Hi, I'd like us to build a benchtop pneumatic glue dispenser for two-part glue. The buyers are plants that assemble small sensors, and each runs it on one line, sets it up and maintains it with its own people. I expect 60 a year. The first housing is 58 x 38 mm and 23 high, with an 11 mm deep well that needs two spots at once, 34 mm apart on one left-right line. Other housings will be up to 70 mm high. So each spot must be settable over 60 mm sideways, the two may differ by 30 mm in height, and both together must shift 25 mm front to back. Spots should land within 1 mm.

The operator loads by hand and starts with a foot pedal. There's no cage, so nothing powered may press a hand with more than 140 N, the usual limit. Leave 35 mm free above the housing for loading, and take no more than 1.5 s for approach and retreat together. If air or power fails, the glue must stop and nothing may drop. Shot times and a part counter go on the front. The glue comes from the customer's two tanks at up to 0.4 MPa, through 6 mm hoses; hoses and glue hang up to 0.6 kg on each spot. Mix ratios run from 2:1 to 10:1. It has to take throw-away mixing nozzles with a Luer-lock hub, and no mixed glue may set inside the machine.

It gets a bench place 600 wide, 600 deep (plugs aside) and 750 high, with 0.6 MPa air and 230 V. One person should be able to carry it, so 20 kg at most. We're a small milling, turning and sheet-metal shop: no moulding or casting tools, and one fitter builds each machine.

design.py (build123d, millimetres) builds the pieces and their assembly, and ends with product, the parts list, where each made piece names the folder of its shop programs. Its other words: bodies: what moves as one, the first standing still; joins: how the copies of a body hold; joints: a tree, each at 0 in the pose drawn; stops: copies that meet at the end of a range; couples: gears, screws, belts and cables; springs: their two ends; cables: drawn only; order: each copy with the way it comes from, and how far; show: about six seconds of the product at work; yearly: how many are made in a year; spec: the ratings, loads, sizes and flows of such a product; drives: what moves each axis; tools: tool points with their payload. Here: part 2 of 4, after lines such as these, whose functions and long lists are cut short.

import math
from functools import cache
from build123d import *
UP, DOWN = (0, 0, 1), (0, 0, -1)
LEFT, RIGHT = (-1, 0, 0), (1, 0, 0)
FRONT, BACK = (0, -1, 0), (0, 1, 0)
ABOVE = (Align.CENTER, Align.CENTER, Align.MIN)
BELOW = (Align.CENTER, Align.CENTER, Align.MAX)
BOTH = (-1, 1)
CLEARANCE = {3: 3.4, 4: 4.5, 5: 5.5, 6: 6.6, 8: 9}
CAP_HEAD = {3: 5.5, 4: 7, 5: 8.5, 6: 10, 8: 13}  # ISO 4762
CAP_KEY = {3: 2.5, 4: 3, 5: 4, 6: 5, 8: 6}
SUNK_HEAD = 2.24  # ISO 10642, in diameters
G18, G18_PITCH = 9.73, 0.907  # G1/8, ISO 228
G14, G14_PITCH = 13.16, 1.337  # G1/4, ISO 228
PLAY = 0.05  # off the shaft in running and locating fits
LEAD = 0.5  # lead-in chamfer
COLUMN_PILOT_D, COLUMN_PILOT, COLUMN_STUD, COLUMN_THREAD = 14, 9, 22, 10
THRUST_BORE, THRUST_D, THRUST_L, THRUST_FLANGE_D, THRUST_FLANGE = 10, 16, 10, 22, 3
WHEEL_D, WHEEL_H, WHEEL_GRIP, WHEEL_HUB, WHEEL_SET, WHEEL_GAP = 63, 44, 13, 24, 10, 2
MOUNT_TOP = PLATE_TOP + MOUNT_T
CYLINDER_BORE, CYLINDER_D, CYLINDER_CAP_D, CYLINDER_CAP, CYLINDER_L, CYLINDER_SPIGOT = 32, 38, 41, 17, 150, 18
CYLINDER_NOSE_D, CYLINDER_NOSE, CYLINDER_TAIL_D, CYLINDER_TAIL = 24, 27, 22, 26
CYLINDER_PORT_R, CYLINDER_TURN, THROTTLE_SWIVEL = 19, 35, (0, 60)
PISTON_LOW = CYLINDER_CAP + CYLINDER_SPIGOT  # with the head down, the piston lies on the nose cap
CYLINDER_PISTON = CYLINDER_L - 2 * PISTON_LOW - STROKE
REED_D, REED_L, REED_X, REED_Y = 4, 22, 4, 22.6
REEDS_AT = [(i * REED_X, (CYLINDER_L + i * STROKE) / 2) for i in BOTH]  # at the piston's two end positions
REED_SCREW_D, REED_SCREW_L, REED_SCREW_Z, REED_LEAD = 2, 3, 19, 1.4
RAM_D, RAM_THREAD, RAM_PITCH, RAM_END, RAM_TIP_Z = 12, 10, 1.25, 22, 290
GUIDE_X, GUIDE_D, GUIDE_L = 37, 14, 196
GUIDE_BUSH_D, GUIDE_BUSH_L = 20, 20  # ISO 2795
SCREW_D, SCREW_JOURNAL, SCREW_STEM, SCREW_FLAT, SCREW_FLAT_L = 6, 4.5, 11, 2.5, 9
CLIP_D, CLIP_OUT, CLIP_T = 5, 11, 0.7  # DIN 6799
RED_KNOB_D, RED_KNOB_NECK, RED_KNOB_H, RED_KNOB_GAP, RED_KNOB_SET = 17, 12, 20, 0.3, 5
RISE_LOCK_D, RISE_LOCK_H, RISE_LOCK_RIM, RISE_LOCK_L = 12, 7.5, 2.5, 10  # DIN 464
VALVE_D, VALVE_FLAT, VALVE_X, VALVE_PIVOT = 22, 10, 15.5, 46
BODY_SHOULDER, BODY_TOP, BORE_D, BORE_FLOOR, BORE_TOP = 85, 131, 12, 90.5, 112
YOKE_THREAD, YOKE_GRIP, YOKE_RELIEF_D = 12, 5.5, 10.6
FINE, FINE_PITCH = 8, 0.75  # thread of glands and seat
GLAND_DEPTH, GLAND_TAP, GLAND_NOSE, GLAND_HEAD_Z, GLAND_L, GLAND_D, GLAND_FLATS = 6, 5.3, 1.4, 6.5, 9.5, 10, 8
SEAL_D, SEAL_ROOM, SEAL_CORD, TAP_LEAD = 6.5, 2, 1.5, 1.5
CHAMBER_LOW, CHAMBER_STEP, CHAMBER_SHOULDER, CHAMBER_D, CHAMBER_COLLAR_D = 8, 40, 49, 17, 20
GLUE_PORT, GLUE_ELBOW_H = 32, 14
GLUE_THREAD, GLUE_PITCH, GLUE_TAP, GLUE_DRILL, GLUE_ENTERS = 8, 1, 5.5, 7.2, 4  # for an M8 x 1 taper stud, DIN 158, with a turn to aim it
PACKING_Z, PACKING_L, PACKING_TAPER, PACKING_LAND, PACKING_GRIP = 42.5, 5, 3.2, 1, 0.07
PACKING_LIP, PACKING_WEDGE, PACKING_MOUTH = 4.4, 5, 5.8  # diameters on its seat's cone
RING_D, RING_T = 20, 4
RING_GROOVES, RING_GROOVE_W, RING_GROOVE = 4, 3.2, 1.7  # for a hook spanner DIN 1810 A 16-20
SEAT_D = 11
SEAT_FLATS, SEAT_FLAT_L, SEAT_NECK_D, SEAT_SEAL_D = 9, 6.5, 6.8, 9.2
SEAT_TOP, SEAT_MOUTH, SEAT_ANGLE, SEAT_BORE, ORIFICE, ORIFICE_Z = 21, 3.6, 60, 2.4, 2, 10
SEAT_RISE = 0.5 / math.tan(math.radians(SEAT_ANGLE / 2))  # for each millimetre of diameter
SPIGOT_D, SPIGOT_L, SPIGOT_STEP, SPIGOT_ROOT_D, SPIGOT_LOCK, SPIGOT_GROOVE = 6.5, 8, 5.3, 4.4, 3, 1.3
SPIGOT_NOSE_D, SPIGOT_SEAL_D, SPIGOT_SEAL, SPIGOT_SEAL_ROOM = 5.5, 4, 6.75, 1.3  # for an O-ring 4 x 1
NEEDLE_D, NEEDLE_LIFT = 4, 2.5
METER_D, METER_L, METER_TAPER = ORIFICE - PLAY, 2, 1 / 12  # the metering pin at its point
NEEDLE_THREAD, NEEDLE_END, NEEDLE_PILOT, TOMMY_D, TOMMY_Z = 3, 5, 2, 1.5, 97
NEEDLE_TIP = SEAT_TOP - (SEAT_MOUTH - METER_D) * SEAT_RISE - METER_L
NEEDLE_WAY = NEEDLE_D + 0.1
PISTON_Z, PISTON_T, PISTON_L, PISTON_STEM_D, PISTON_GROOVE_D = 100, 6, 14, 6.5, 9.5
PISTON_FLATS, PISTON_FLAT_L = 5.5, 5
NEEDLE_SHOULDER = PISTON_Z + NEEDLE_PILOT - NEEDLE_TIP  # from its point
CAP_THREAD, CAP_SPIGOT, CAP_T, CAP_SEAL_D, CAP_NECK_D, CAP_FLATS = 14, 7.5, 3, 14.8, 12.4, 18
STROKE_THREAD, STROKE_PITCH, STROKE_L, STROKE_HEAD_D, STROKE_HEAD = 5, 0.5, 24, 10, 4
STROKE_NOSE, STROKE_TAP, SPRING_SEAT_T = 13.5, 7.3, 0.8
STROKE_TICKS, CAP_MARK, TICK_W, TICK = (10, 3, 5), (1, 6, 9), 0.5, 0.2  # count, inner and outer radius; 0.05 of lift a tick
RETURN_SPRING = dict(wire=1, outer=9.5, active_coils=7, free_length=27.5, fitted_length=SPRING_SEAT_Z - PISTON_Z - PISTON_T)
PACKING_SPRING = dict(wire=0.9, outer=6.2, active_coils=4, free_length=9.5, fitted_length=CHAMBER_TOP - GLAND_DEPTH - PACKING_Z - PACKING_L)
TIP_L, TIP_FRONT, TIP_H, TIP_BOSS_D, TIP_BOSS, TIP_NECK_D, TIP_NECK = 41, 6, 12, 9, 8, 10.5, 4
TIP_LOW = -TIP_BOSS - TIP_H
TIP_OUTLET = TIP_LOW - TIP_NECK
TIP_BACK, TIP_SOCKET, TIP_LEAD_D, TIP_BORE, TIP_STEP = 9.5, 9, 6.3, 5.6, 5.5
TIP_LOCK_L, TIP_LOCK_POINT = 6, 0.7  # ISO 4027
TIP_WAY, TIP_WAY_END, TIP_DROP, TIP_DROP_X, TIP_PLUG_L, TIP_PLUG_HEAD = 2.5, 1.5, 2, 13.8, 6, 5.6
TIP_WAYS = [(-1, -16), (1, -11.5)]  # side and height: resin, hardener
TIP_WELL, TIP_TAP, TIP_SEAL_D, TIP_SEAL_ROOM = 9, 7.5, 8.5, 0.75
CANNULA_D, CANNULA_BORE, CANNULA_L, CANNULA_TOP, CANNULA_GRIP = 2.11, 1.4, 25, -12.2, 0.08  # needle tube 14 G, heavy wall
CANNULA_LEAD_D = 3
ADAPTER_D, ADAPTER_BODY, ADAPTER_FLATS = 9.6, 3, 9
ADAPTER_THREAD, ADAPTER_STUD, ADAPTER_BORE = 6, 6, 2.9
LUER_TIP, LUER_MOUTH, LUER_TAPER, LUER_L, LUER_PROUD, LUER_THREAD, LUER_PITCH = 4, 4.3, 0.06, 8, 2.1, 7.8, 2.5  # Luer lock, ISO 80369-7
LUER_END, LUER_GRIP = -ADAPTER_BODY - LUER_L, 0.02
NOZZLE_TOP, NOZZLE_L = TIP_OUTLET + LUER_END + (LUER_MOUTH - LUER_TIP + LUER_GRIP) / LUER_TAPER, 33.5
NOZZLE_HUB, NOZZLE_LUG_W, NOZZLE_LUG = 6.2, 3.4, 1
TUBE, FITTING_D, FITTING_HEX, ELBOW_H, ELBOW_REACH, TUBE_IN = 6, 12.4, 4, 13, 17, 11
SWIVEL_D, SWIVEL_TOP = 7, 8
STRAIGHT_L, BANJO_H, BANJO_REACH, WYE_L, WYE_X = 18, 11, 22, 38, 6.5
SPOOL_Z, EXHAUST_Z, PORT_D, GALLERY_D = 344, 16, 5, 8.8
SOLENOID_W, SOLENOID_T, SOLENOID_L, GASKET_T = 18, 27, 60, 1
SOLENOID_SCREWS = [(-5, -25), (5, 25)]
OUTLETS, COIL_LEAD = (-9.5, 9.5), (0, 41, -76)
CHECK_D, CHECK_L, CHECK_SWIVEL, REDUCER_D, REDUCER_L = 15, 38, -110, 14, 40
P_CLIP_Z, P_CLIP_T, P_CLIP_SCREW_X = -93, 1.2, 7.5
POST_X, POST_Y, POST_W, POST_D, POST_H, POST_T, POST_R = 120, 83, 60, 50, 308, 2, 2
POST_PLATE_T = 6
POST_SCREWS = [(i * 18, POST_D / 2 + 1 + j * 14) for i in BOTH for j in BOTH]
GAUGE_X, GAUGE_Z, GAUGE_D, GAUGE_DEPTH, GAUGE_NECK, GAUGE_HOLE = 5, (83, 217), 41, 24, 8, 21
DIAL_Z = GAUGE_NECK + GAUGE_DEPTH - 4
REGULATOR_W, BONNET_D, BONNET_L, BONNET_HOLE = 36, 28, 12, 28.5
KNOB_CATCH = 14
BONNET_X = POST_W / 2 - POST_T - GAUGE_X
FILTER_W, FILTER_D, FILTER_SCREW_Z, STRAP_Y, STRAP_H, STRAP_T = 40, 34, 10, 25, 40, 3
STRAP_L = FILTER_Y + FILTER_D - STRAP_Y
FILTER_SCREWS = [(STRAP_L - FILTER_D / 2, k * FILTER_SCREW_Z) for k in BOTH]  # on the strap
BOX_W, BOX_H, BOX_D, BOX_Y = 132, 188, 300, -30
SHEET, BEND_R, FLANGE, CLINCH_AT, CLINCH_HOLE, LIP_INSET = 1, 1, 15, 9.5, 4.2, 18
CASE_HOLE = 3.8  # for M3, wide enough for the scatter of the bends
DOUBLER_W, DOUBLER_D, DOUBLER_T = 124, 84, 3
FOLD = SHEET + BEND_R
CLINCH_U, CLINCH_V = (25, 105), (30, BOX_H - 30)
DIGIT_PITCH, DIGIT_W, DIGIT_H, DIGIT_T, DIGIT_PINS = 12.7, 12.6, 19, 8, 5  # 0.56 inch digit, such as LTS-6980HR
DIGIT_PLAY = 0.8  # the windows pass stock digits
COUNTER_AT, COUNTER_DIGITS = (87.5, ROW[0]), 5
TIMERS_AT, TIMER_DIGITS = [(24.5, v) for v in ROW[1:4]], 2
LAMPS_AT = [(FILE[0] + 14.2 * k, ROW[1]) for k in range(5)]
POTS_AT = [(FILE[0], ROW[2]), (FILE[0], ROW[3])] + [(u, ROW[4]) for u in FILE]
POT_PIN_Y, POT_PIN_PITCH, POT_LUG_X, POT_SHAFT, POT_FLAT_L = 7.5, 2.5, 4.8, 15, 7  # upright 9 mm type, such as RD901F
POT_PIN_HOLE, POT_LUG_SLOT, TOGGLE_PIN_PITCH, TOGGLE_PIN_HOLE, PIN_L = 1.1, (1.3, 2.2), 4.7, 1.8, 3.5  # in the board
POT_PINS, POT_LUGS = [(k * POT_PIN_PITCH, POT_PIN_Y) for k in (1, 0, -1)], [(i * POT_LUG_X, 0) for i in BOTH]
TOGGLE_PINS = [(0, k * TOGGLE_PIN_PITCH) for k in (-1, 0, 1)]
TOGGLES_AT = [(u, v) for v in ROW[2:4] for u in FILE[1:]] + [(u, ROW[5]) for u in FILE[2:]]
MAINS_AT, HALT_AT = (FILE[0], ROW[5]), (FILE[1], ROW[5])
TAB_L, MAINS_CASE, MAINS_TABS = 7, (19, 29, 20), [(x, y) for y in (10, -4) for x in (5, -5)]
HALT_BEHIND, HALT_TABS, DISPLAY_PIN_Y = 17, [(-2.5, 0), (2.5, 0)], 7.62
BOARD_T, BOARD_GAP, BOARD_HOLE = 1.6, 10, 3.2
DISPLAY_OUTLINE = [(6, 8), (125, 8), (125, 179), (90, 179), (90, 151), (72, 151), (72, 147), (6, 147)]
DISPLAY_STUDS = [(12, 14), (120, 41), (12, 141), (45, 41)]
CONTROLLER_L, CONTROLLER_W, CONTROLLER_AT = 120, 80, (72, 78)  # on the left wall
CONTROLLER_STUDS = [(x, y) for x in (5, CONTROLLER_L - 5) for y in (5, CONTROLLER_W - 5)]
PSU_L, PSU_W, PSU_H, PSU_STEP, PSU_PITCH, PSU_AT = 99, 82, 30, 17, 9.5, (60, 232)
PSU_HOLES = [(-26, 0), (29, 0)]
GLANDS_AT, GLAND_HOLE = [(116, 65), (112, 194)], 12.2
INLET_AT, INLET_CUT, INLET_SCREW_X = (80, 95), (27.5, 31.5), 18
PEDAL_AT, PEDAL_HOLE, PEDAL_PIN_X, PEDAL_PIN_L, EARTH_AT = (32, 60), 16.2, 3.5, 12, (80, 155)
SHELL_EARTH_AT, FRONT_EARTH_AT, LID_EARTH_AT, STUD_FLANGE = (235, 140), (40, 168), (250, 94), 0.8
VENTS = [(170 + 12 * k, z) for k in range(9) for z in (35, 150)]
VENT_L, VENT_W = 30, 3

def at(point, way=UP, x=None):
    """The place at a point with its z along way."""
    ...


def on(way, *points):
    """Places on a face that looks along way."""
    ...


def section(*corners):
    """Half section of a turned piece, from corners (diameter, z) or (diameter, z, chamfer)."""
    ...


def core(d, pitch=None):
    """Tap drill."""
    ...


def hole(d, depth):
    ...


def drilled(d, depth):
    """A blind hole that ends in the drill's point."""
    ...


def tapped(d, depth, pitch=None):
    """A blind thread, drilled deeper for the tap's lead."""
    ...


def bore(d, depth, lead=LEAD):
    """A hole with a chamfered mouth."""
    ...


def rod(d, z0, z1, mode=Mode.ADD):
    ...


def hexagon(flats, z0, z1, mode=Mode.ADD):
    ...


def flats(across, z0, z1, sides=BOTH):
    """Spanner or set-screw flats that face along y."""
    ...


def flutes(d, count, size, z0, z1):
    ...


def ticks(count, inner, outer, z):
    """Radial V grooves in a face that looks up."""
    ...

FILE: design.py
def make_lock_ring():
    """Jams body or chamber in the yoke once its ports are aimed. A hook spanner tightens it before the valve goes on its holder."""
    with BuildPart() as ring:
        revolve(section((YOKE_THREAD, 0), (RING_D, 0, LEAD), (RING_D, RING_T), (YOKE_THREAD, RING_T)), Axis.Z)
        with PolarLocations(RING_D / 2, RING_GROOVES):
            Box(2 * RING_GROOVE, RING_GROOVE_W, RING_T, align=ABOVE, mode=Mode.SUBTRACT)
    return ring.part


def make_valve_seat():
    """An O-ring on its neck seals in the chamber, and one on its spigot in the tip block.

    Two lands guide the block. Between them the lock screw's cone bears on a 45 degree flank, and draws the block up to the shoulder."""
    seal_low, seal_top = (k * SPIGOT_SEAL_ROOM / 2 - SPIGOT_SEAL for k in BOTH)
    land, neck = SPIGOT_D - PLAY, CHAMBER_LOW + SEAL_ROOM
    flank, lock_top = -SPIGOT_LOCK - (land - SPIGOT_ROOT_D) / 2, SPIGOT_GROOVE - SPIGOT_LOCK
    with BuildPart() as seat:
        revolve(section((ORIFICE, -SPIGOT_L), (SPIGOT_NOSE_D, -SPIGOT_L, 0.3),
                        (SPIGOT_NOSE_D, seal_low), (SPIGOT_SEAL_D, seal_low), (SPIGOT_SEAL_D, seal_top), (SPIGOT_NOSE_D, seal_top),
                        (SPIGOT_NOSE_D, -SPIGOT_STEP), (land, -SPIGOT_STEP, 0.2),
                        (land, flank), (SPIGOT_ROOT_D, -SPIGOT_LOCK), (SPIGOT_ROOT_D, lock_top), (land, lock_top),
                        (land, 0), (SEAT_D, 0, 1.1), (SEAT_D, CHAMBER_LOW), (SEAT_NECK_D, CHAMBER_LOW), (SEAT_NECK_D, neck),
                        (FINE, neck), (FINE, SEAT_TOP, LEAD), (SEAT_MOUTH, SEAT_TOP), (ORIFICE, SEAT_TOP - (SEAT_MOUTH - ORIFICE) * SEAT_RISE)), Axis.Z)
        with on(DOWN, (0, 0, -SPIGOT_L)):
            drilled(SEAT_BORE, SPIGOT_L + ORIFICE_Z)
        flats(SEAT_FLATS, 0, SEAT_FLAT_L)
    return seat.part


def make_gland():
    """It is tightened down to its step while body and chamber are off the yoke, where a spanner has room. Its nose is z = 0."""
    nose, relief = GLAND_NOSE, GLAND_HEAD_Z - 1.3
    with BuildPart() as gland:
        revolve(section((NEEDLE_WAY, 0), (7, 0), (7, nose), (FINE, nose + LEAD), (FINE, relief), (6.8, relief), (6.8, GLAND_HEAD_Z),
                        (GLAND_D, GLAND_HEAD_Z), (GLAND_D, GLAND_L), (NEEDLE_WAY, GLAND_L)), Axis.Z)
        flats(GLAND_FLATS, GLAND_HEAD_Z, GLAND_L)
    return gland.part


def make_packing():
    """Its thin lip, at z = 0, is tight on the needle. Only the lip lies in the chamber's cone, so the whole spring force closes it."""
    inside, outside = NEEDLE_D - PLAY - PACKING_GRIP, SEAL_D - 0.1
    with BuildPart() as packing:
        revolve(section((inside, 0), (PACKING_LIP, 0), (PACKING_WEDGE, (PACKING_WEDGE - PACKING_LIP) * SEAT_RISE), (outside, PACKING_TAPER),
                        (outside, PACKING_L), (inside, PACKING_L)), Axis.Z)
        with on(UP, (0, 0, PACKING_L)):
            drilled(NEEDLE_WAY, PACKING_L - PACKING_LAND)
    return packing.part


def make_needle():
    """One stem from seat to piston: its cone shuts the seat, and the slender pin beyond it meters the flow in the orifice.

    It goes in from above, point first, so that neither thread nor tommy hole passes a seal."""
    d, shoulder = NEEDLE_D - PLAY, NEEDLE_SHOULDER
    relief, top = shoulder + 0.9, shoulder + NEEDLE_END
    with BuildPart() as needle:
        revolve(section((0, 0), (METER_D - METER_TAPER * METER_L, 0), (METER_D, METER_L), (d, METER_L + (d - METER_D) * SEAT_RISE),
                        (d, shoulder), (2.3, shoulder), (2.3, relief), (NEEDLE_THREAD, relief), (NEEDLE_THREAD, top, 0.3), (0, top)), Axis.Z)
        with on(FRONT, (0, -NEEDLE_D / 2, TOMMY_Z - NEEDLE_TIP)):
            hole(TOMMY_D, NEEDLE_D)
    return needle.part


def make_valve_piston():
    """It is tightened on the needle's shoulder at the bench, with a spanner and a tommy bar."""
    d, low, high = BORE_D - 0.1, (PISTON_T - SEAL_ROOM) / 2, (PISTON_T + SEAL_ROOM) / 2
    with BuildPart() as piston:
        revolve(section((0, 0), (d, 0, 0.3), (d, low), (PISTON_GROOVE_D, low), (PISTON_GROOVE_D, high), (d, high), (d, PISTON_T),
                        (PISTON_STEM_D, PISTON_T), (PISTON_STEM_D, PISTON_L, LEAD), (0, PISTON_L)), Axis.Z)
        with on(DOWN, (0, 0, 0)):
            tapped(NEEDLE_THREAD, NEEDLE_PILOT + NEEDLE_END + 1)
            bore(NEEDLE_D, NEEDLE_PILOT, 0.3)
        flats(PISTON_FLATS, PISTON_L - PISTON_FLAT_L, PISTON_L)
    return piston.part


def make_valve_cap():
    with BuildPart() as cap:
        revolve(section((NEEDLE_WAY, -CAP_SPIGOT), (CAP_THREAD, -CAP_SPIGOT, 0.6), (CAP_THREAD, -SEAL_ROOM), (CAP_NECK_D, -SEAL_ROOM), (CAP_NECK_D, 0),
                        (VALVE_D, 0), (VALVE_D, CAP_T, 1), (NEEDLE_WAY, CAP_T)), Axis.Z)
        with on(UP, (0, 0, CAP_T)):
            hole(STROKE_THREAD, STROKE_TAP)
            hole(core(STROKE_THREAD, STROKE_PITCH), STROKE_TAP + STROKE_PITCH)
        with on(DOWN, (0, 0, -CAP_SPIGOT)):  # O-ring on the stroke screw's plain nose
            hole(SEAL_D, SEAL_ROOM)
        flats(CAP_FLATS, 0, CAP_T)
        ticks(*CAP_MARK, CAP_T)
    return cap.part


def make_stroke_screw():
    top, relief = STROKE_L + STROKE_HEAD, STROKE_L - 1.3
    with BuildPart() as screw:
        revolve(section((0, 0), (NEEDLE_D, 0, LEAD), (NEEDLE_D, STROKE_NOSE - LEAD), (STROKE_THREAD, STROKE_NOSE), (STROKE_THREAD, relief),
                        (4.2, relief), (4.2, STROKE_L), (STROKE_HEAD_D, STROKE_L), (STROKE_HEAD_D, top, LEAD), (0, top)), Axis.Z)
        ticks(*STROKE_TICKS, top)
    return screw.part


def coil(spring):
    with BuildPart() as tube:
        rod(spring["outer"], 0, spring["fitted_length"])
        rod(spring["outer"] - 2 * spring["wire"], 0, spring["fitted_length"], Mode.SUBTRACT)
    return tube.part


def make_return_spring():
    return coil(RETURN_SPRING)


def make_packing_spring():
    return coil(PACKING_SPRING)


def make_tip_block():
    """Leads the hardener into the cannula, and the resin into the well round it. The tops of the two sockets are z = 0."""
    sockets = [(i * VALVE_X, 0) for i in BOTH]
    with BuildPart() as block:
        with BuildSketch(Plane.XY.offset(TIP_LOW)):
            with Locations((0, -TIP_FRONT)):
                RectangleRounded(TIP_L, TIP_FRONT + TIP_BACK, 0.5, align=(Align.CENTER, Align.MIN))
        extrude(amount=TIP_H)
        with BuildSketch():
            with Locations(*sockets):
                Circle(TIP_BOSS_D / 2)
                Rectangle(TIP_BOSS_D, TIP_BACK, align=(Align.CENTER, Align.MIN))
        extrude(amount=-TIP_BOSS)
        rod(TIP_NECK_D, TIP_OUTLET, TIP_LOW)
        with Locations(*sockets):
            bore(SPIGOT_D, TIP_STEP, 0.3)  # the seal passes the lock screw's hole untouched
            drilled(TIP_LEAD_D, TIP_STEP)  # the drill's point leads it in
            hole(TIP_BORE, TIP_SOCKET)
        with on(BACK, *[(x, TIP_BACK, -SPIGOT_LOCK) for x, _ in sockets]):
            hole(3, TIP_BACK)
        for i, z in TIP_WAYS:
            with Locations((i * TIP_DROP_X, 0)):
                drilled(TIP_DROP, -z)
            with on((i, 0, 0), (i * TIP_L / 2, 0, z)):
                hole(TIP_WAY, TIP_L / 2 + i * TIP_WAY_END)  # the resin's way stops short of the cannula
                bore(3, TIP_PLUG_L + 1, (TIP_PLUG_HEAD - 3) / 2)  # the plug's head seals in the countersink
        with on(DOWN, (0, 0, TIP_OUTLET)):
            hole(TIP_SEAL_D, TIP_SEAL_ROOM)
            hole(ADAPTER_THREAD, TIP_TAP)
            hole(core(ADAPTER_THREAD), TIP_WELL)
            drilled(CANNULA_LEAD_D, TIP_WELL)  # the drill's point leads the cannula in
            hole(CANNULA_D - CANNULA_GRIP, TIP_WAYS[1][1] - TIP_OUTLET)
            drilled(1.8, TIP_WAYS[1][1] - TIP_OUTLET + 0.9)  # the drill runs ahead of the reamer
    return block.part


# ---------------------------------------------------------------- post and control box


def flange(length, height, t=SHEET, r=BEND_R):
    """A bend and its flange, along x about the origin: the flat ends at y = 0 with its outside on z = 0."""
    with BuildPart(mode=Mode.PRIVATE) as bent:
        with BuildSketch(Plane.YZ):
            with Locations((0, r + t)):
                Circle(r + t)
                Circle(r, mode=Mode.SUBTRACT)
            Rectangle(r + t, r + t, align=Align.MIN, mode=Mode.INTERSECT)
            with Locations((r, r + t)):
                Rectangle(t, height - r - t, align=Align.MIN)
        extrude(amount=length / 2, both=True)
    return bent.part


def make_post():
    """A channel, open at the back. The middle of its lower front edge is the origin."""
    with BuildPart() as post:
        with BuildSketch():
            with Locations((0, POST_D)):
                RectangleRounded(POST_W, 2 * POST_D, POST_R + POST_T)
                RectangleRounded(POST_W - 2 * POST_T, 2 * (POST_D - POST_T), POST_R, mode=Mode.SUBTRACT)
                Rectangle(POST_W, POST_D, align=(Align.CENTER, Align.MIN), mode=Mode.SUBTRACT)
        extrude(amount=POST_H)
        with on(FRONT, *[(GAUGE_X, 0, z) for z in GAUGE_Z]):
            hole(GAUGE_HOLE, POST_T)
        with on(RIGHT, *[(POST_W / 2, POST_D / 2, z) for z in GAUGE_Z]):
            hole(BONNET_HOLE, POST_T)
    return post.part


def make_post_plate():
    with BuildPart() as plate:
        with Locations((0, POST_T)):
            Box(POST_W - 2 * POST_T - 0.2, POST_D - POST_T, POST_PLATE_T, align=(Align.CENTER, Align.MIN, Align.MIN))
        chamfer(plate.edges().filter_by(Axis.Z).group_by(Axis.Y)[0], POST_R)
        with on(UP, *[(x, y, POST_PLATE_T) for x, y in POST_SCREWS]):
            hole(6, POST_PLATE_T)
    return plate.part


def make_filter_strap():
    """Welded inside the post's right leg, it reaches back along x and carries the filter on its side."""
    with BuildPart() as strap:
        with BuildSketch():
            RectangleRounded(STRAP_L, STRAP_H, 4, align=(Align.MIN, Align.CENTER))
        extrude(amount=STRAP_T)
        with on(UP, *[(x, y, STRAP_T) for x, y in FILTER_SCREWS]):
            hole(4, STRAP_T)
    return strap.part


def make_box_shell():
    """Floor, left side and roof in one sheet. Its lower front left corner is the origin."""
    wide = BOX_W - SHEET
    with BuildPart() as shell:
        with BuildSketch(Plane.XZ):
            with Locations((wide / 2, BOX_H / 2)):
                RectangleRounded(wide, BOX_H, FOLD)
                RectangleRounded(wide - 2 * SHEET, BOX_H - 2 * SHEET, BEND_R, mode=Mode.SUBTRACT)
            with Locations((wide, BOX_H / 2)):
                Rectangle(2 * FOLD, BOX_H - 2 * FLANGE, mode=Mode.SUBTRACT)
        extrude(amount=-BOX_D)
        with Locations((wide, 0, 0), (wide, BOX_D, 0)):  # the lips stop short of the panels
            Box(2 * (FOLD + SHEET), 2 * LIP_INSET, BOX_H, align=ABOVE, mode=Mode.SUBTRACT)
        with on(DOWN, *[(u, y, 0) for u in CLINCH_U for y in (CLINCH_AT, BOX_D - CLINCH_AT)]):
            hole(CASE_HOLE, BOX_H)
        with on(DOWN, *[(BOX_W / 2 + x, POST_Y - BOX_Y + y, 0) for x, y in POST_SCREWS]):
            hole(CLEARANCE[6], SHEET)
        with on(DOWN, *[(PSU_AT[0] + y, PSU_AT[1] - x, 0) for x, y in PSU_HOLES]):
            hole(CLEARANCE[3], SHEET)
        with on(DOWN, *[(u, y, 0) for u, y in GLANDS_AT]):
            hole(GLAND_HOLE, SHEET)
    return shell.part


def make_floor_doubler():
    """Spot-welded into the box, it carries both side walls on the post."""
    with BuildPart() as doubler:
        with BuildSketch():
            with Locations((0, POST_D / 2)):
                RectangleRounded(DOUBLER_W, DOUBLER_D, 3)
            with Locations(*POST_SCREWS):
                Circle(CLEARANCE[6] / 2, mode=Mode.SUBTRACT)
        extrude(amount=DOUBLER_T)
    return doubler.part


PAN_LEFT, PAN_RIGHT = SHEET + 0.3, BOX_W - SHEET - FOLD  # the flat of an end panel
PAN_LOW, PAN_HIGH = SHEET + FOLD, BOX_H - SHEET - FOLD
PAN_START, PAN_CORNER = FOLD + 0.2, 0.4  # its flanges keep clear of the shell's bends and of each other
PAN_END = PAN_RIGHT - PAN_CORNER
PAN_FLANGES = [  # place and length
    (Location(((PAN_START + PAN_END) / 2, PAN_HIGH)), PAN_END - PAN_START),
    (Location(((PAN_START + PAN_END) / 2, PAN_LOW), 180), PAN_END - PAN_START),
    (Location((PAN_RIGHT, BOX_H / 2), -90), PAN_HIGH - PAN_LOW - 2 * PAN_CORNER),
]
CLINCHES = [  # on the flanges' outsides
    *[at((u, SHEET, CLINCH_AT), FRONT) for u in CLINCH_U],
    *[at((u, BOX_H - SHEET, CLINCH_AT), BACK) for u in CLINCH_U],
    *[at((BOX_W - SHEET, v, CLINCH_AT), RIGHT) for v in CLINCH_V],
]


def end_panel():
    """A sheet with three flanges for clinch nuts; its outside is z = 0."""
    with BuildPart(mode=Mode.PRIVATE) as pan:
        with Locations((PAN_LEFT, PAN_LOW)):
            Box(PAN_RIGHT - PAN_LEFT, PAN_HIGH - PAN_LOW, SHEET, align=Align.MIN)
        for place, length in PAN_FLANGES:
            with Locations(place):
                add(flange(length, FLANGE))
        with Locations(*CLINCHES):
            hole(CLINCH_HOLE, SHEET)
    return pan.part


def make_front_panel():
    with BuildPart() as panel:
        add(end_panel())
        with BuildSketch():
            with Locations(COUNTER_AT):
                Rectangle(COUNTER_DIGITS * DIGIT_PITCH + DIGIT_PLAY, DIGIT_H + DIGIT_PLAY)
            with Locations(*TIMERS_AT):
                Rectangle(TIMER_DIGITS * DIGIT_PITCH + DIGIT_PLAY, DIGIT_H + DIGIT_PLAY)
            for d, places in ((6.2, LAMPS_AT), (6.5, TOGGLES_AT), (7.5, POTS_AT), (12.2, [MAINS_AT, HALT_AT])):
                with Locations(*places):
                    Circle(d / 2)
        extrude(amount=SHEET, mode=Mode.SUBTRACT)
    return panel.part


def make_rear_panel():
    with BuildPart() as panel:
        add(end_panel())
        with BuildSketch():
            with Locations(INLET_AT):  # IEC 60320 C14 inlet with fuse
                RectangleRounded(*INLET_CUT, 2)
                with GridLocations(2 * INLET_SCREW_X, 0, 2, 1):
                    Circle(CLINCH_HOLE / 2)
            with Locations(PEDAL_AT):  # GX16 socket
                Circle(PEDAL_HOLE / 2)
        extrude(amount=SHEET, mode=Mode.SUBTRACT)
    return panel.part


def make_box_lid():
    with BuildPart() as lid:
        with BuildSketch():
            RectangleRounded(BOX_D, BOX_H, 1, align=Align.MIN)
            with Locations(*[(y, v) for y in (CLINCH_AT, BOX_D - CLINCH_AT) for v in CLINCH_V]):
                Circle(CASE_HOLE / 2, mode=Mode.SUBTRACT)
            with Locations(*VENTS):
                SlotOverall(VENT_L, VENT_W, rotation=90, mode=Mode.SUBTRACT)
        extrude(amount=SHEET)
    return lid.part


def make_display_board():
    with BuildPart() as board:
        with BuildSketch() as outline:
            Polygon(*[(u, -v) for u, v in reversed(DISPLAY_OUTLINE)], align=None)
            fillet(outline.vertices(), 1)
            with Locations(*[(u, -v) for u, v in DISPLAY_STUDS]):
                Circle(BOARD_HOLE / 2, mode=Mode.SUBTRACT)
            with Locations(*[(u, -v) for u, v in POTS_AT]):
                with Locations(*POT_PINS):
                    Circle(POT_PIN_HOLE / 2, mode=Mode.SUBTRACT)
                with Locations(*POT_LUGS):
                    SlotOverall(*reversed(POT_LUG_SLOT), rotation=90, mode=Mode.SUBTRACT)
            with Locations(*[(u, -v) for u, v in TOGGLES_AT]), Locations(*TOGGLE_PINS):
                Circle(TOGGLE_PIN_HOLE / 2, mode=Mode.SUBTRACT)
        extrude(amount=BOARD_T)
    return board.part


def make_controller_board():
    with BuildPart() as board:
        with BuildSketch():
            RectangleRounded(CONTROLLER_L, CONTROLLER_W, 2, align=Align.MIN)
            with Locations(*CONTROLLER_STUDS):
                Circle(BOARD_HOLE / 2, mode=Mode.SUBTRACT)
        extrude(amount=BOARD_T)
    return board.part


# ---------------------------------------------------------------- standard parts


@cache
def make_cap_screw(d, length):
    with BuildPart() as screw:
        revolve(section((0, -length), (d, -length, d / 10), (d, 0), (CAP_HEAD[d], 0), (CAP_HEAD[d], d, d / 10), (0, d)), Axis.Z)
        hexagon(CAP_KEY[d], 0.45 * d, d, Mode.SUBTRACT)
    return screw.part


@cache
def make_sunk_screw(d, length):
    with BuildPart() as screw:
        revolve(section((0, -length), (d, -length, d / 10), (d, -(SUNK_HEAD - 1) * d / 2), (SUNK_HEAD * d, 0), (0, 0)), Axis.Z)
        hexagon({3: 2, 4: 2.5, 6: 4}[d], -0.44 * d, 0, Mode.SUBTRACT)
    return screw.part


@cache
def make_button_screw(length, d=3):
    """ISO 7380; the head keeps the proportions of M3."""
    k = d / 3
    head = [(k * across, k * z) for across, z in ((5.7, 0), (5.7, 0.3), (4.6, 1.1), (2.6, 1.65), (0, 1.65))]
    with BuildPart() as screw:
        revolve(section((0, -length), (d, -length, d / 10), (d, 0), *head), Axis.Z)
        hexagon({3: 2, 4: 2.5}[d], 0.6 * k, 2 * k, Mode.SUBTRACT)
    return screw.part


@cache
def make_set_screw(d, length):
    with BuildPart() as screw:
        revolve(section((0, -length), (d, -length, d / 10), (d, 0), (0, 0)), Axis.Z)
        hexagon(d / 2, -0.4 * length, 0, Mode.SUBTRACT)
    return screw.part


@cache
def make_thumb_screw(length):
    with BuildPart() as screw:
        revolve(section((0, -length), (3, -length, 0.3), (3, 0), (8, 0), (8, 3, 0.6), (0, 3)), Axis.Z)
        flutes(8, 14, 0.9, 0, 3)
    return screw.part


def make_rise_lock():
    """DIN 464, M3."""
    rim = RISE_LOCK_H - RISE_LOCK_RIM
    with BuildPart() as screw:
        revolve(section((0, -RISE_LOCK_L), (3, -RISE_LOCK_L, 0.3), (3, 0), (6, 0), (6, rim), (RISE_LOCK_D, rim), (RISE_LOCK_D, RISE_LOCK_H, 0.4),
                        (0, RISE_LOCK_H)), Axis.Z)
        flutes(RISE_LOCK_D, 20, 0.9, rim, RISE_LOCK_H)
    return screw.part


def make_tip_lock():
    """ISO 4027, M3."""
    with BuildPart() as screw:
        revolve(section((0, -TIP_LOCK_L), (TIP_LOCK_POINT, -TIP_LOCK_L), (3, (3 - TIP_LOCK_POINT) / 2 - TIP_LOCK_L), (3, 0), (0, 0)), Axis.Z)
        hexagon(1.5, -2, 0, Mode.SUBTRACT)
    return screw.part


def make_tip_plug():
    """DIN 963, M3."""
    with BuildPart() as screw:
        revolve(section((0, -TIP_PLUG_L), (3, -TIP_PLUG_L, 0.3), (3, (3 - TIP_PLUG_HEAD) / 2), (TIP_PLUG_HEAD, 0), (0, 0)), Axis.Z)
        Box(TIP_PLUG_HEAD, 0.8, 0.6, align=BELOW, mode=Mode.SUBTRACT)
    return screw.part


@cache
def make_nut(d, across, height):
    corners = across / math.cos(math.radians(30))
    bevel = min(0.06 * across, height / 4)
    with BuildPart() as nut:
        revolve(section((d, 0), (across - 0.1, 0), (corners + 0.1, bevel), (corners + 0.1, height - bevel), (across - 0.1, height), (d, height)), Axis.Z)
        hexagon(across, 0, height, Mode.INTERSECT)
    return nut.part


def make_dome_nut():
    with BuildPart() as nut:
        rod(15.2, 8, 20)
        fillet(nut.edges().sort_by(Axis.Z)[-1], 7.3)
        add(make_nut(COLUMN_THREAD, 16, 8))
        rod(COLUMN_THREAD, 0, 12, Mode.SUBTRACT)
    return nut.part


@cache
def make_washer(inside, outside, thick):
    with BuildPart() as washer:
        revolve(section((inside, 0), (outside, 0), (outside, thick), (inside, thick)), Axis.Z)
    return washer.part


@cache
def make_pin(d, length):
    with BuildPart() as pin:
        revolve(section((0, 0), (d, 0, d / 10), (d, length, d / 10), (0, length)), Axis.Z)
    return pin.part


def make_stud(d, length):
    with BuildPart() as stud:
        revolve(section((0, 0), (d, 0), (d, length, LEAD), (0, length)), Axis.Z)
    return stud.part


@cache
def make_o_ring(inside, cord):
    with BuildPart() as ring:
        Torus((inside + cord) / 2, cord / 2)
    return ring.part


def make_flanged_bush(inside, outside, length, rim, thick):
    """The flange lies above z = 0; length includes it."""
    with BuildPart() as bush:
        revolve(section((inside, thick - length), (outside, thick - length, 0.4), (outside, 0), (rim, 0), (rim, thick), (inside, thick, 0.4)), Axis.Z)
    return bush.part


def make_guide_bush():
    """Outside s7, for an H7 seat; the bore as the pressing mandrel leaves it."""
    inside, outside = GUIDE_D + 0.04, GUIDE_BUSH_D + 0.05
    with BuildPart() as bush:
        revolve(section((inside, 0, 0.4), (outside, 0, 0.4), (outside, GUIDE_BUSH_L, 0.4), (inside, GUIDE_BUSH_L, 0.4)), Axis.Z)
    return bush.part


def make_circlip():
    with BuildPart() as clip:
        with BuildSketch():
            with Locations((0, -0.6)):
                Circle(14.3)
            with Locations((0, 14)):
                RectangleRounded(10, 4.6, 1.5)
                Rectangle(1.5, 8, mode=Mode.SUBTRACT)
                with GridLocations(5.5, 0, 2, 1):
                    Circle(1, mode=Mode.SUBTRACT)
            Circle(23.9 / 2, mode=Mode.SUBTRACT)
        extrude(amount=-1.2)
    return clip.part


def make_e_clip():
    with BuildPart() as clip:
        with BuildSketch():
            Circle(CLIP_OUT / 2)
            Circle(CLIP_D / 2, mode=Mode.SUBTRACT)
            Rectangle(CLIP_OUT, 4.1, align=(Align.MIN, Align.CENTER), mode=Mode.SUBTRACT)
        extrude(amount=CLIP_T)
    return clip.part


def make_clinch_nut():
    with BuildPart() as nut:
        revolve(section((3, -0.9), (CLINCH_HOLE, -0.9), (CLINCH_HOLE, 0), (6.3, 0), (6.3, 1.5), (3, 1.5)), Axis.Z)
    return nut.part


def make_weld_standoff():
    with BuildPart() as stud:
        revolve(section((0, 0), (6.5, 0), (6.5, STUD_FLANGE), (5, STUD_FLANGE), (5, BOARD_GAP), (3, BOARD_GAP), (3, 3), (0, 3)), Axis.Z)
    return stud.part


def make_earth_stud():
    """ISO 13918, PT M4 x 12."""
    with BuildPart() as stud:
        revolve(section((0, 0), (5.5, 0), (5.5, STUD_FLANGE), (4, STUD_FLANGE), (4, 12, 0.2), (0, 12)), Axis.Z)
    return stud.part


def make_p_clip(cable):
    """The cable runs along y; the screw's tab lies toward -x."""
    with BuildPart() as clip:
        with BuildSketch(Plane.XZ):
            Rectangle(P_CLIP_SCREW_X + 3.5, 2 * P_CLIP_T, align=(Align.MAX, Align.MIN))
            with Locations((0, P_CLIP_T + cable / 2)):
                Circle(cable / 2 + P_CLIP_T - 0.15)
                Circle(cable / 2 - 0.15, mode=Mode.SUBTRACT)
        extrude(amount=4, both=True)
        with Locations((-P_CLIP_SCREW_X, 0, 2 * P_CLIP_T)):
            hole(CLEARANCE[3], 2 * P_CLIP_T)
    return clip.part


@cache
def make_pad(d, thick):
    with BuildPart() as pad:
        revolve(section((0, -thick), (0.84 * d, -thick), (d, 0), (0, 0)), Axis.Z)
    return pad.part


def make_handwheel():
    with BuildPart() as wheel:
        with BuildSketch(Plane.XY.offset(WHEEL_H)) as star:
            Circle(WHEEL_D / 2)
            with PolarLocations(WHEEL_D / 2 + 4, 6, 30):
                Circle(10, mode=Mode.SUBTRACT)
            fillet([v for v in star.vertices() if abs(v.Y) > 1 and math.hypot(v.X, v.Y) > WHEEL_D / 2 - 0.01], 3.5)
        extrude(amount=-WHEEL_GRIP)
        fillet(wheel.edges().group_by(Axis.Z)[0] + wheel.edges().group_by(Axis.Z)[-1], 3)
        rod(WHEEL_HUB, 0, WHEEL_H - WHEEL_GRIP)
        rod(THRUST_BORE, 0, 22, Mode.SUBTRACT)
        with on(BACK, (0, WHEEL_HUB / 2, WHEEL_SET)):
            hole(5, WHEEL_HUB / 2)
    return wheel.part


def make_clamping_lever():
    with BuildPart() as lever:
        revolve(section((0, -12), (6, -12, 0.6), (6, 0), (10, 0), (10, 4), (13, 4), (14, 24, 1.5), (0, 24)), Axis.Z)
        with BuildSketch(Plane.XZ) as grip:
            Polygon((0, 14), (45, 28), (45, 34), (0, 23), align=None)
            fillet(grip.vertices().group_by(Axis.X)[-1], 2)
        extrude(amount=4, both=True)
    return lever.part

def make_red_knob():
    with BuildPart() as knob:
        revolve(section((0, 0), (RED_KNOB_NECK, 0), (RED_KNOB_NECK, 8), (RED_KNOB_D, 11), (RED_KNOB_D, RED_KNOB_H), (0, RED_KNOB_H)), Axis.Z)
        fillet(knob.edges().sort_by(Axis.Z)[-1], 3)
        flutes(RED_KNOB_D, 12, 2, 8, RED_KNOB_H)
        rod(SCREW_D + PLAY, 0, SCREW_STEM, Mode.SUBTRACT)
        with on(BACK, (0, RED_KNOB_NECK / 2, RED_KNOB_SET)):
            hole(3, RED_KNOB_NECK / 2)
    return knob.part


# ---------------------------------------------------------------- bought air parts


def cylinder_cap():
    """An end cap from z = 0 up, with its port toward -y and the passage into the bore."""
    with BuildPart(mode=Mode.PRIVATE) as cap:
        revolve(section((0, 0), (CYLINDER_CAP_D, 0, 1), (CYLINDER_CAP_D, CYLINDER_CAP, 1), (CYLINDER_BORE, CYLINDER_CAP),
                        (CYLINDER_BORE, CYLINDER_CAP + CYLINDER_SPIGOT), (0, CYLINDER_CAP + CYLINDER_SPIGOT)), Axis.Z)
        flats(2 * CYLINDER_PORT_R, 0, CYLINDER_CAP, [-1])
        with on(FRONT, (0, -CYLINDER_PORT_R, CYLINDER_CAP / 2)):
            hole(G18, 7)
            hole(4, 10)
        with on(UP, (0, -10.5, CYLINDER_CAP + CYLINDER_SPIGOT)):
            hole(2.5, CYLINDER_CAP / 2 + CYLINDER_SPIGOT)
    return cap.part


def make_cylinder_nose():
    with BuildPart() as cap:
        add(cylinder_cap())
        revolve(section((0, -CYLINDER_NOSE), (CYLINDER_NOSE_D, -CYLINDER_NOSE, 0.9), (CYLINDER_NOSE_D, 0), (0, 0)), Axis.Z)
        rod(RAM_D + 0.1, -CYLINDER_NOSE, CYLINDER_L, Mode.SUBTRACT)
    return cap.part


def make_cylinder_tail():
    with BuildPart() as cap:
        add(cylinder_cap())
        revolve(section((0, -CYLINDER_TAIL), (CYLINDER_TAIL_D, -CYLINDER_TAIL, 1), (CYLINDER_TAIL_D, 0), (0, 0)), Axis.Z)
    return cap.part


def make_cylinder_barrel():
    with BuildPart() as barrel:
        with BuildSketch():
            Circle(CYLINDER_D / 2)
            RectangleRounded(15, REED_Y + 1.2, 0.5, align=(Align.CENTER, Align.MIN))  # sensor slots
            with Locations(*[(x, REED_Y) for x, _ in REEDS_AT]):
                Circle(REED_D / 2, mode=Mode.SUBTRACT)
            Circle(CYLINDER_BORE / 2, mode=Mode.SUBTRACT)
        extrude(amount=CYLINDER_L - 2 * CYLINDER_CAP)
    return barrel.part


def make_reed_switch():
    """Its set screw bears on the slot's floor and wedges it under the lips."""
    with BuildPart() as reed:
        add(make_pin(REED_D - PLAY, REED_L))
        with on(BACK, (0, REED_D / 2, REED_SCREW_Z)):
            hole(REED_SCREW_D, REED_D)
    return reed.part


def make_cylinder_rod():
    """Rod and magnetic piston; the rod's end is z = 0."""
    top = MOUNT_TOP + PISTON_LOW + CYLINDER_PISTON - RAM_TIP_Z
    with BuildPart() as ram:
        revolve(section((0, 0), (RAM_THREAD, 0, 0.8), (RAM_THREAD, RAM_END), (RAM_D, RAM_END), (RAM_D, top - CYLINDER_PISTON),
                        (CYLINDER_BORE - 0.1, top - CYLINDER_PISTON), (CYLINDER_BORE - 0.1, top), (0, top)), Axis.Z)
        flats(RAM_THREAD, RAM_END + 1, RAM_END + 7)
    return ram.part


def socket(reach, start=0, tube=TUBE):
    """A push-in socket along z with its release collar; the mouth is at reach."""
    d = FITTING_D + tube - TUBE
    outline = section((0, start), (d, start), (d, reach - 2.5, 0.6), (tube + 2, reach - 2.5), (tube + 2, reach - 1.4), (d - 0.6, reach - 1.4),
                      (d - 0.6, reach, 0.3), (0, reach))
    add(Solid.revolve(outline, 360, Axis.Z))


def socket_bore(reach, start=0, tube=TUBE):
    rod(tube, reach - TUBE_IN, reach, Mode.SUBTRACT)
    rod(3, start, reach, Mode.SUBTRACT)


@cache
def make_fitting_stud(d, across, length):
    with BuildPart() as stud:
        hexagon(across, 0, FITTING_HEX)
        revolve(section((0, -length), (d, -length, LEAD), (d, 0), (0, 0)), Axis.Z)
        rod(SWIVEL_D, FITTING_HEX, SWIVEL_TOP)
        rod(2.5, -length, SWIVEL_TOP, Mode.SUBTRACT)
    return stud.part


def make_elbow_body(ways=(RIGHT,)):
    """The swivelling part of an elbow, or with two ways of a tee."""
    with BuildPart() as body:
        rod(FITTING_D + 0.4, FITTING_HEX, ELBOW_H + FITTING_D / 2 + 0.2)
        fillet(body.edges().sort_by(Axis.Z)[-1], 4)
        for way in ways:
            with on(way, (0, 0, ELBOW_H)):
                socket(ELBOW_REACH)
        rod(SWIVEL_D, 0, SWIVEL_TOP, Mode.SUBTRACT)
        rod(2.5, 0, ELBOW_H, Mode.SUBTRACT)
        for way in ways:
            with on(way, (0, 0, ELBOW_H)):
                socket_bore(ELBOW_REACH, -2)
    return body.part


@cache
def make_straight_fitting(d, across, tube=TUBE):
    with BuildPart() as fitting:
        add(make_fitting_stud(d, across, 6))
        socket(STRAIGHT_L, FITTING_HEX, tube)
        socket_bore(STRAIGHT_L, -6, tube)
    return fitting.part


def make_throttle_stem():
    with BuildPart() as stem:
        add(make_fitting_stud(G18, 12, 6))
        rod(8, FITTING_HEX, 18)
        revolve(section((0, 18), (11.5, 18), (11.5, 20, LEAD), (4, 20), (4, 25), (8, 25), (8, 29, LEAD), (3, 29), (3, 28), (0, 28)), Axis.Z)
        hexagon(8, 20.5, 23)
        flutes(8, 12, 1, 25, 29)
        rod(2.5, 0, BANJO_H, Mode.SUBTRACT)
        with on(RIGHT, (4, 0, BANJO_H)):
            hole(3, 6)
    return stem.part


def make_throttle_body():
    with BuildPart() as body:
        revolve(section((0, FITTING_HEX), (14.5, FITTING_HEX, 0.6), (14.5, 18, 0.6), (0, 18)), Axis.Z)
        with on(RIGHT, (0, 0, BANJO_H)):
            socket(BANJO_REACH)
            socket_bore(BANJO_REACH)
        rod(8, 0, 18, Mode.SUBTRACT)
    return body.part


def make_pilot_check_valve():
    """Swivels on its stud. The cylinder's tube leaves along z, the pilot's along x; the bleed button looks along y."""
    body = CHECK_L - TUBE_IN - 2
    with BuildPart() as valve:
        revolve(section((0, FITTING_HEX), (CHECK_D, FITTING_HEX, 0.6), (CHECK_D, body, 0.6), (0, body)), Axis.Z)
        socket(CHECK_L, body)
        with on(BACK, (0, 0, ELBOW_H)):
            rod(7, 0, CHECK_D / 2 + 2)
            rod(4, 0, CHECK_D / 2 + 5)
        with on(RIGHT, (0, 0, ELBOW_H)):
            socket(BANJO_REACH)
            socket_bore(BANJO_REACH, CHECK_D / 2)
        rod(SWIVEL_D, 0, SWIVEL_TOP, Mode.SUBTRACT)
        socket_bore(CHECK_L)
    return valve.part


def make_pressure_reducer():
    body = REDUCER_L - TUBE_IN - 2
    with BuildPart() as reducer:
        add(make_fitting_stud(G18, REDUCER_D, 6))
        revolve(section((0, FITTING_HEX), (REDUCER_D - 0.4, FITTING_HEX), (REDUCER_D - 0.4, body, LEAD), (0, body)), Axis.Z)
        socket(REDUCER_L, body)
        socket_bore(REDUCER_L, -6)
    return reducer.part


def make_y_splitter():
    """Its inlet's mouth is the origin; the two outlets look down."""
    middle = -WYE_L / 2
    outlets = [(i * WYE_X, 0, middle) for i in BOTH]
    with BuildPart() as wye:
        with BuildSketch(Plane.XY.offset(middle - 2)):
            SlotCenterToCenter(2 * WYE_X, FITTING_D + 0.4)
        extrude(amount=8)
        fillet(wye.edges().group_by(Axis.Z)[-1], 5)
        with Locations((0, 0, middle)):
            Box(2 * WYE_X, 5, 15, align=BELOW)
            socket(-middle)
        with on(DOWN, *outlets):
            socket(-middle)
            socket_bore(-middle, -2)
        with Locations((0, 0, middle)):
            socket_bore(-middle)
        with on(RIGHT, (WYE_X, 0, middle + 1)):
            hole(2.5, 2 * WYE_X)
        with on(FRONT, (0, -FITTING_D, middle - 4)):  # fixing hole
            hole(3.2, 2 * FITTING_D)
    return wye.part


@cache
def make_cable_tie(long, wide, strap):
    """Drawn tight round a bundle of that size."""
    with BuildPart() as tie:
        with BuildSketch():
            RectangleRounded(long + 1.6, wide + 1.6, TUBE / 2 + 0.7)
            with Locations((long / 2 + 2.5, 0)):
                Rectangle(4, 4.5)
                Rectangle(8, 1, align=(Align.MIN, Align.CENTER))
            RectangleRounded(long - 0.6, wide - 0.6, TUBE / 2 - 0.4, mode=Mode.SUBTRACT)
        extrude(amount=strap / 2, both=True)
    return tie.part


def make_glue_elbow():
    """The stud's end is z = 0; the compression nut looks along x."""
    with BuildPart() as elbow:
        with Locations((0, 0, GLUE_ELBOW_H)):
            Box(12, 12, 12)
        fillet(elbow.edges().filter_by(Axis.Z), 3.5)
        fillet(elbow.edges().group_by(Axis.Z)[-1], 1)
        revolve(section((0, 0), (GLUE_THREAD, 0, LEAD), (GLUE_THREAD, 8), (0, 8)), Axis.Z)
        with on(RIGHT, (0, 0, GLUE_ELBOW_H)):
            rod(9, 0, 11)
            with Locations((0, 0, 10)):
                add(make_nut(TUBE + 0.2, 12, 8))
            rod(4, -2.5, 11, Mode.SUBTRACT)
        rod(3.5, 0, GLUE_ELBOW_H, Mode.SUBTRACT)
    return elbow.part


def make_luer_adapter():
    """A male Luer lock that stays in the tip block; the shoulder of its stud is z = 0."""
    collar = LUER_END + LUER_PROUD
    with BuildPart() as adapter:
        revolve(section((ADAPTER_BORE, ADAPTER_STUD), (ADAPTER_THREAD, ADAPTER_STUD, LEAD), (ADAPTER_THREAD, 0), (ADAPTER_D, 0), (ADAPTER_D, collar, 0.4),
                        (LUER_THREAD, collar), (LUER_THREAD, -ADAPTER_BODY), (LUER_TIP + LUER_TAPER * LUER_L, -ADAPTER_BODY),
                        (LUER_TIP, LUER_END), (ADAPTER_BORE, LUER_END)), Axis.Z)
        flats(ADAPTER_FLATS, collar, 0)
    return adapter.part


def make_nozzle():
    """The mouth of its Luer hub is z = 0. Its two lugs run in the adapter's collar, and a turn of the fingers locks it."""
    with BuildPart() as nozzle:
        revolve(section((LUER_MOUTH, 0), (NOZZLE_HUB, 0), (NOZZLE_HUB, -LUER_L / 2), (4.8, -LUER_L - 2), (4.4, 6 - NOZZLE_L), (2, -NOZZLE_L),
                        (1, -NOZZLE_L), (2.6, 6 - NOZZLE_L), (2.6, -LUER_L - 2), (LUER_MOUTH - LUER_TAPER * LUER_L, -LUER_L)), Axis.Z)
        with BuildSketch():
            Circle(LUER_THREAD / 2)
            Rectangle(2 * LUER_THREAD, NOZZLE_LUG_W, mode=Mode.INTERSECT)
            Circle(LUER_MOUTH / 2 + LEAD, mode=Mode.SUBTRACT)
        extrude(amount=-NOZZLE_LUG)
    return nozzle.part


def make_silencer():
    with BuildPart() as silencer:
        add(make_fitting_stud(G18, 12, 6))
        revolve(section((0, FITTING_HEX), (10, FITTING_HEX), (7.5, 16, 1), (0, 16)), Axis.Z)
    return silencer.part


def make_solenoid_gasket():
    with BuildPart() as gasket:
        Box(SOLENOID_W, GASKET_T, SOLENOID_L, align=(Align.CENTER, Align.MAX, Align.CENTER))
        with on(BACK, *[(0, 0, z) for z in (-EXHAUST_Z, 0, EXHAUST_Z)]):
            hole(7, GASKET_T)
        with on(BACK, *[(x, 0, z) for x, z in SOLENOID_SCREWS]):
            hole(CLEARANCE[3], GASKET_T)
    return gasket.part


def make_solenoid_body():
    """Supply and exhausts open on y = 0, the two outlets on the far face."""
    with BuildPart() as body:
        Box(SOLENOID_W, SOLENOID_T, SOLENOID_L, align=(Align.CENTER, Align.MIN, Align.CENTER))
        fillet(body.edges().filter_by(Axis.Z), 1)
        with on(FRONT, *[(0, 0, z) for z in (-EXHAUST_Z, 0, EXHAUST_Z)]):
            hole(7, 8)
        with on(BACK, *[(0, SOLENOID_T, z) for z in OUTLETS]):
            hole(G18, 8)
        with on(FRONT, *[(x, 0, z) for x, z in SOLENOID_SCREWS]):
            hole(CLEARANCE[3], SOLENOID_T)
    return body.part


def make_solenoid_coil():
    """Pilot block, coil and plug, below the body."""
    hang = (Align.CENTER, Align.MIN, Align.MAX)
    with BuildPart() as pilot:
        with Locations((0, 0.5, -SOLENOID_L / 2)):
            Box(SOLENOID_W - 0.5, SOLENOID_T - 1, 38, align=hang)
        chamfer(pilot.edges().filter_by(Axis.Z), 0.6)
        with Locations((0, SOLENOID_T - 1, -SOLENOID_L / 2 - 13)):
            Box(SOLENOID_W - 2, 26, 24, align=hang)
        with Locations((0, SOLENOID_T / 2), (0, COIL_LEAD[1])):
            rod(12, COIL_LEAD[2], -SOLENOID_L / 2 - 30)
    return pilot.part


def make_regulator():
    """The bonnet looks along x, the gauge port along -y; the inlet is below, the outlet above."""
    half = REGULATOR_W / 2
    with BuildPart() as body:
        Box(REGULATOR_W, REGULATOR_W, REGULATOR_W)
        chamfer(body.edges().filter_by(Axis.X), 5)
        with on(RIGHT, (0, 0, 0)):
            rod(BONNET_D + 6, half, BONNET_X)
            rod(BONNET_D, BONNET_X, BONNET_X + BONNET_L)
            rod(12, half, BONNET_X + BONNET_L, Mode.SUBTRACT)
            rod(14, half, BONNET_X + BONNET_L - KNOB_CATCH, Mode.SUBTRACT)
        for k in BOTH:
            with on((0, 0, k), (0, 0, k * half)):
                hole(G14, 8)
                hole(4, half)
        with on(FRONT, (0, -half, 0)):
            hole(G18, 9)
            hole(2, half)
    return body.part


def make_regulator_knob():
    with BuildPart() as knob:
        revolve(section((0, 0), (9.6, 0), (9.6, -KNOB_CATCH - 2), (11.6, -KNOB_CATCH - 2), (12.8, -KNOB_CATCH), (12, -KNOB_CATCH), (12, 0),
                        (25, 0), (25, 4), (29, 4), (28, 31), (0, 31)), Axis.Z)
        fillet(knob.edges().sort_by(Axis.Z)[-1], 4)
        with PolarLocations(0, 2, angular_range=180):
            Box(14, 1.5, KNOB_CATCH + 2, align=BELOW, mode=Mode.SUBTRACT)
        flutes(28.5, 16, 2.4, 8, 31)
    return knob.part


def make_regulator_nut():
    with BuildPart() as nut:
        revolve(section((BONNET_D, 0), (36, 0), (36, 8, 1), (BONNET_D, 8)), Axis.Z)
        flutes(36, 12, 3.5, 1.5, 8)
    return nut.part


def make_gauge_case():
    """With its G1/8 stem, whose shoulder is z = 0."""
    face = GAUGE_NECK + GAUGE_DEPTH
    with BuildPart() as case:
        revolve(section((0, GAUGE_NECK), (GAUGE_D - 1.5, GAUGE_NECK, 1.5), (GAUGE_D - 1.5, face - 6), (GAUGE_D, face - 6), (GAUGE_D, face, 0.8),
                        (GAUGE_D - 6, face), (GAUGE_D - 6, DIAL_Z), (0, DIAL_Z)), Axis.Z)
        Box(14, 14, GAUGE_NECK, align=ABOVE)
        revolve(section((2, -8), (G18, -8, LEAD), (G18, 0), (2, 0)), Axis.Z)
    return case.part


def make_gauge_dial():
    with BuildPart() as dial:
        with BuildSketch(Plane.XY.offset(DIAL_Z)):
            Circle(GAUGE_D / 2 - 3)
            Circle(1, mode=Mode.SUBTRACT)
            with PolarLocations(15.5, 21, -45, 270, endpoint=True):
                Rectangle(1.4, 0.3, mode=Mode.SUBTRACT)
            with PolarLocations(14.8, 6, -45, 270, endpoint=True):
                Rectangle(2.8, 0.6, mode=Mode.SUBTRACT)
        extrude(amount=0.5)
    return dial.part


def make_gauge_pointer():
    with BuildPart() as pointer:
        with BuildSketch(Plane.XY.offset(DIAL_Z + 0.5)):
            Circle(2)
            Polygon((-1, -9), (1, -9), (0.2, 14), (-0.2, 14), align=None, rotation=130)
        extrude(amount=0.6)
        rod(2, DIAL_Z, DIAL_Z + 0.5)
    return pointer.part


def make_air_filter():
    """Head with its shut-off knob, and the bowl; the outlet opens on y = 0."""
    with BuildPart() as unit:
        Box(FILTER_W, FILTER_D, 32, align=(Align.CENTER, Align.MIN, Align.CENTER))
        chamfer(unit.edges().filter_by(Axis.Y), 2)
        with Locations((0, FILTER_D / 2)):
            add(Solid.revolve(section((0, -76), (8, -76), (8, -66), (30, -66, 6), (30, -16), (0, -16)), 360, Axis.Z))
            rod(20, 16, 22)
            with Locations((0, 0, 22)):
                Box(6, 28, 8, align=ABOVE)
        for way, y in ((FRONT, 0), (BACK, FILTER_D)):
            with on(way, (0, y, 0)):
                hole(G14, 8)
                hole(4, FILTER_D)
        with on(LEFT, *[(-FILTER_W / 2, FILTER_D / 2, k * FILTER_SCREW_Z) for k in BOTH]):
            hole(CLEARANCE[4], FILTER_W)
    return unit.part


# ---------------------------------------------------------------- bought electric parts; on the panel, its back is z = 0


def make_digit():
    """Its two socket strips raise it into the window."""
    with BuildPart() as digit:
        with Locations((0, 0, SHEET)):
            Box(DIGIT_W, DIGIT_H, DIGIT_T, align=BELOW)
        with Locations(*[(0, j * DISPLAY_PIN_Y, -BOARD_GAP) for j in BOTH]):
            Box(DIGIT_W, 2.5, BOARD_GAP + SHEET - DIGIT_T, align=ABOVE)
        with BuildSketch(Plane.XY.offset(SHEET)):
            with Locations(*[(0.9 * k, 6.5 * k) for k in (-1, 0, 1)]):
                Rectangle(4.8, 1.2)
            with Locations(*[(3.4 * i + 0.45 * j, 3.25 * j) for i in BOTH for j in BOTH]):
                Rectangle(1.2, 5.2, rotation=-8)
        extrude(amount=-0.3, mode=Mode.SUBTRACT)
    return digit.part


def make_lamp_bezel():
    with BuildPart() as bezel:
        revolve(section((4.2, -4), (6.3, -4, 0.4), (6.3, SHEET), (9, SHEET), (9, SHEET + 2.5, 0.7), (6.5, SHEET + 2.5), (4.2, SHEET)), Axis.Z)
    return bezel.part


def make_lamp():
    """A 3 mm LED on its spacer."""
    with BuildPart() as lamp:
        rod(3, -2, SHEET + 2.5)
        fillet(lamp.edges().sort_by(Axis.Z)[-1], 1.4)
        rod(3.9, -BOARD_GAP, -1)
    return lamp.part


def make_potentiometer():
    with BuildPart() as pot:
        Box(9.5, 10.6, BOARD_GAP, align=BELOW)
        with Locations((0, 0, -BOARD_GAP / 2)):  # the track's board
            Box(8.5, POT_PIN_Y + 0.3, 1.6, align=(Align.CENTER, Align.MIN, Align.CENTER))
            with Locations(*POT_PINS):
                Box(0.9, 0.5, BOARD_GAP / 2 + PIN_L, align=BELOW)
        with Locations(*POT_LUGS):
            Box(0.8, 1.8, BOARD_GAP + PIN_L, align=BELOW)
        revolve(section((0, 0), (7, 0), (7, 5), (6, 5), (6, POT_SHAFT, LEAD), (0, POT_SHAFT)), Axis.Z)
        flats(3, POT_SHAFT - POT_FLAT_L, POT_SHAFT, [1])
    return pot.part


def make_panel_knob():
    floor, top = POT_SHAFT + 0.2, POT_SHAFT + 2
    with BuildPart() as knob:
        revolve(section((12, 2), (14.5, 2), (14.5, 5), (13, 6), (12.5, top, 1), (0, top), (0, floor), (6, floor), (6, 5.3), (8, 5.3), (8, 3.6), (12, 3.6)), Axis.Z)
        with Locations((0, 2.5, floor)):  # fills the shaft's flat
            Box(6, 2, POT_FLAT_L, align=BELOW)
        flutes(12.8, 14, 1.4, 6.5, top)
        with Locations((0, 3.2, top)):  # pointer line
            Box(1, 4, 0.8, mode=Mode.SUBTRACT)
    return knob.part


def make_toggle(d, bush, lever, case, tabs, tab):
    with BuildPart() as switch:
        Box(*case, align=BELOW)
        revolve(section((0, 0), (d, 0), (d, bush, 0.4), (0.6 * d, bush), (0.6 * d, bush - 1), (0, bush - 1)), Axis.Z)
        with Locations(Location((0, 0, bush - 2), (7, 0, 0))):
            Cone(0.17 * d, 0.25 * d, lever, align=ABOVE)
        fillet(switch.edges().sort_by(Axis.Z)[-1], 0.2 * d)
        for x, y in tabs:
            with Locations((x, y, -case[2])):
                Box(*tab, align=BELOW)
    return switch.part


def make_stop_switch():
    with BuildPart() as switch:
        revolve(section((0, -HALT_BEHIND), (11, -HALT_BEHIND), (11, -10), (12, -10), (12, SHEET), (15, SHEET), (15, SHEET + 4, 1),
                        (9, SHEET + 4), (9, 0), (0, 0)), Axis.Z)
        with Locations(*[(x, y, -HALT_BEHIND) for x, y in HALT_TABS]):
            Box(0.5, 2.8, TAB_L, align=BELOW)
    return switch.part
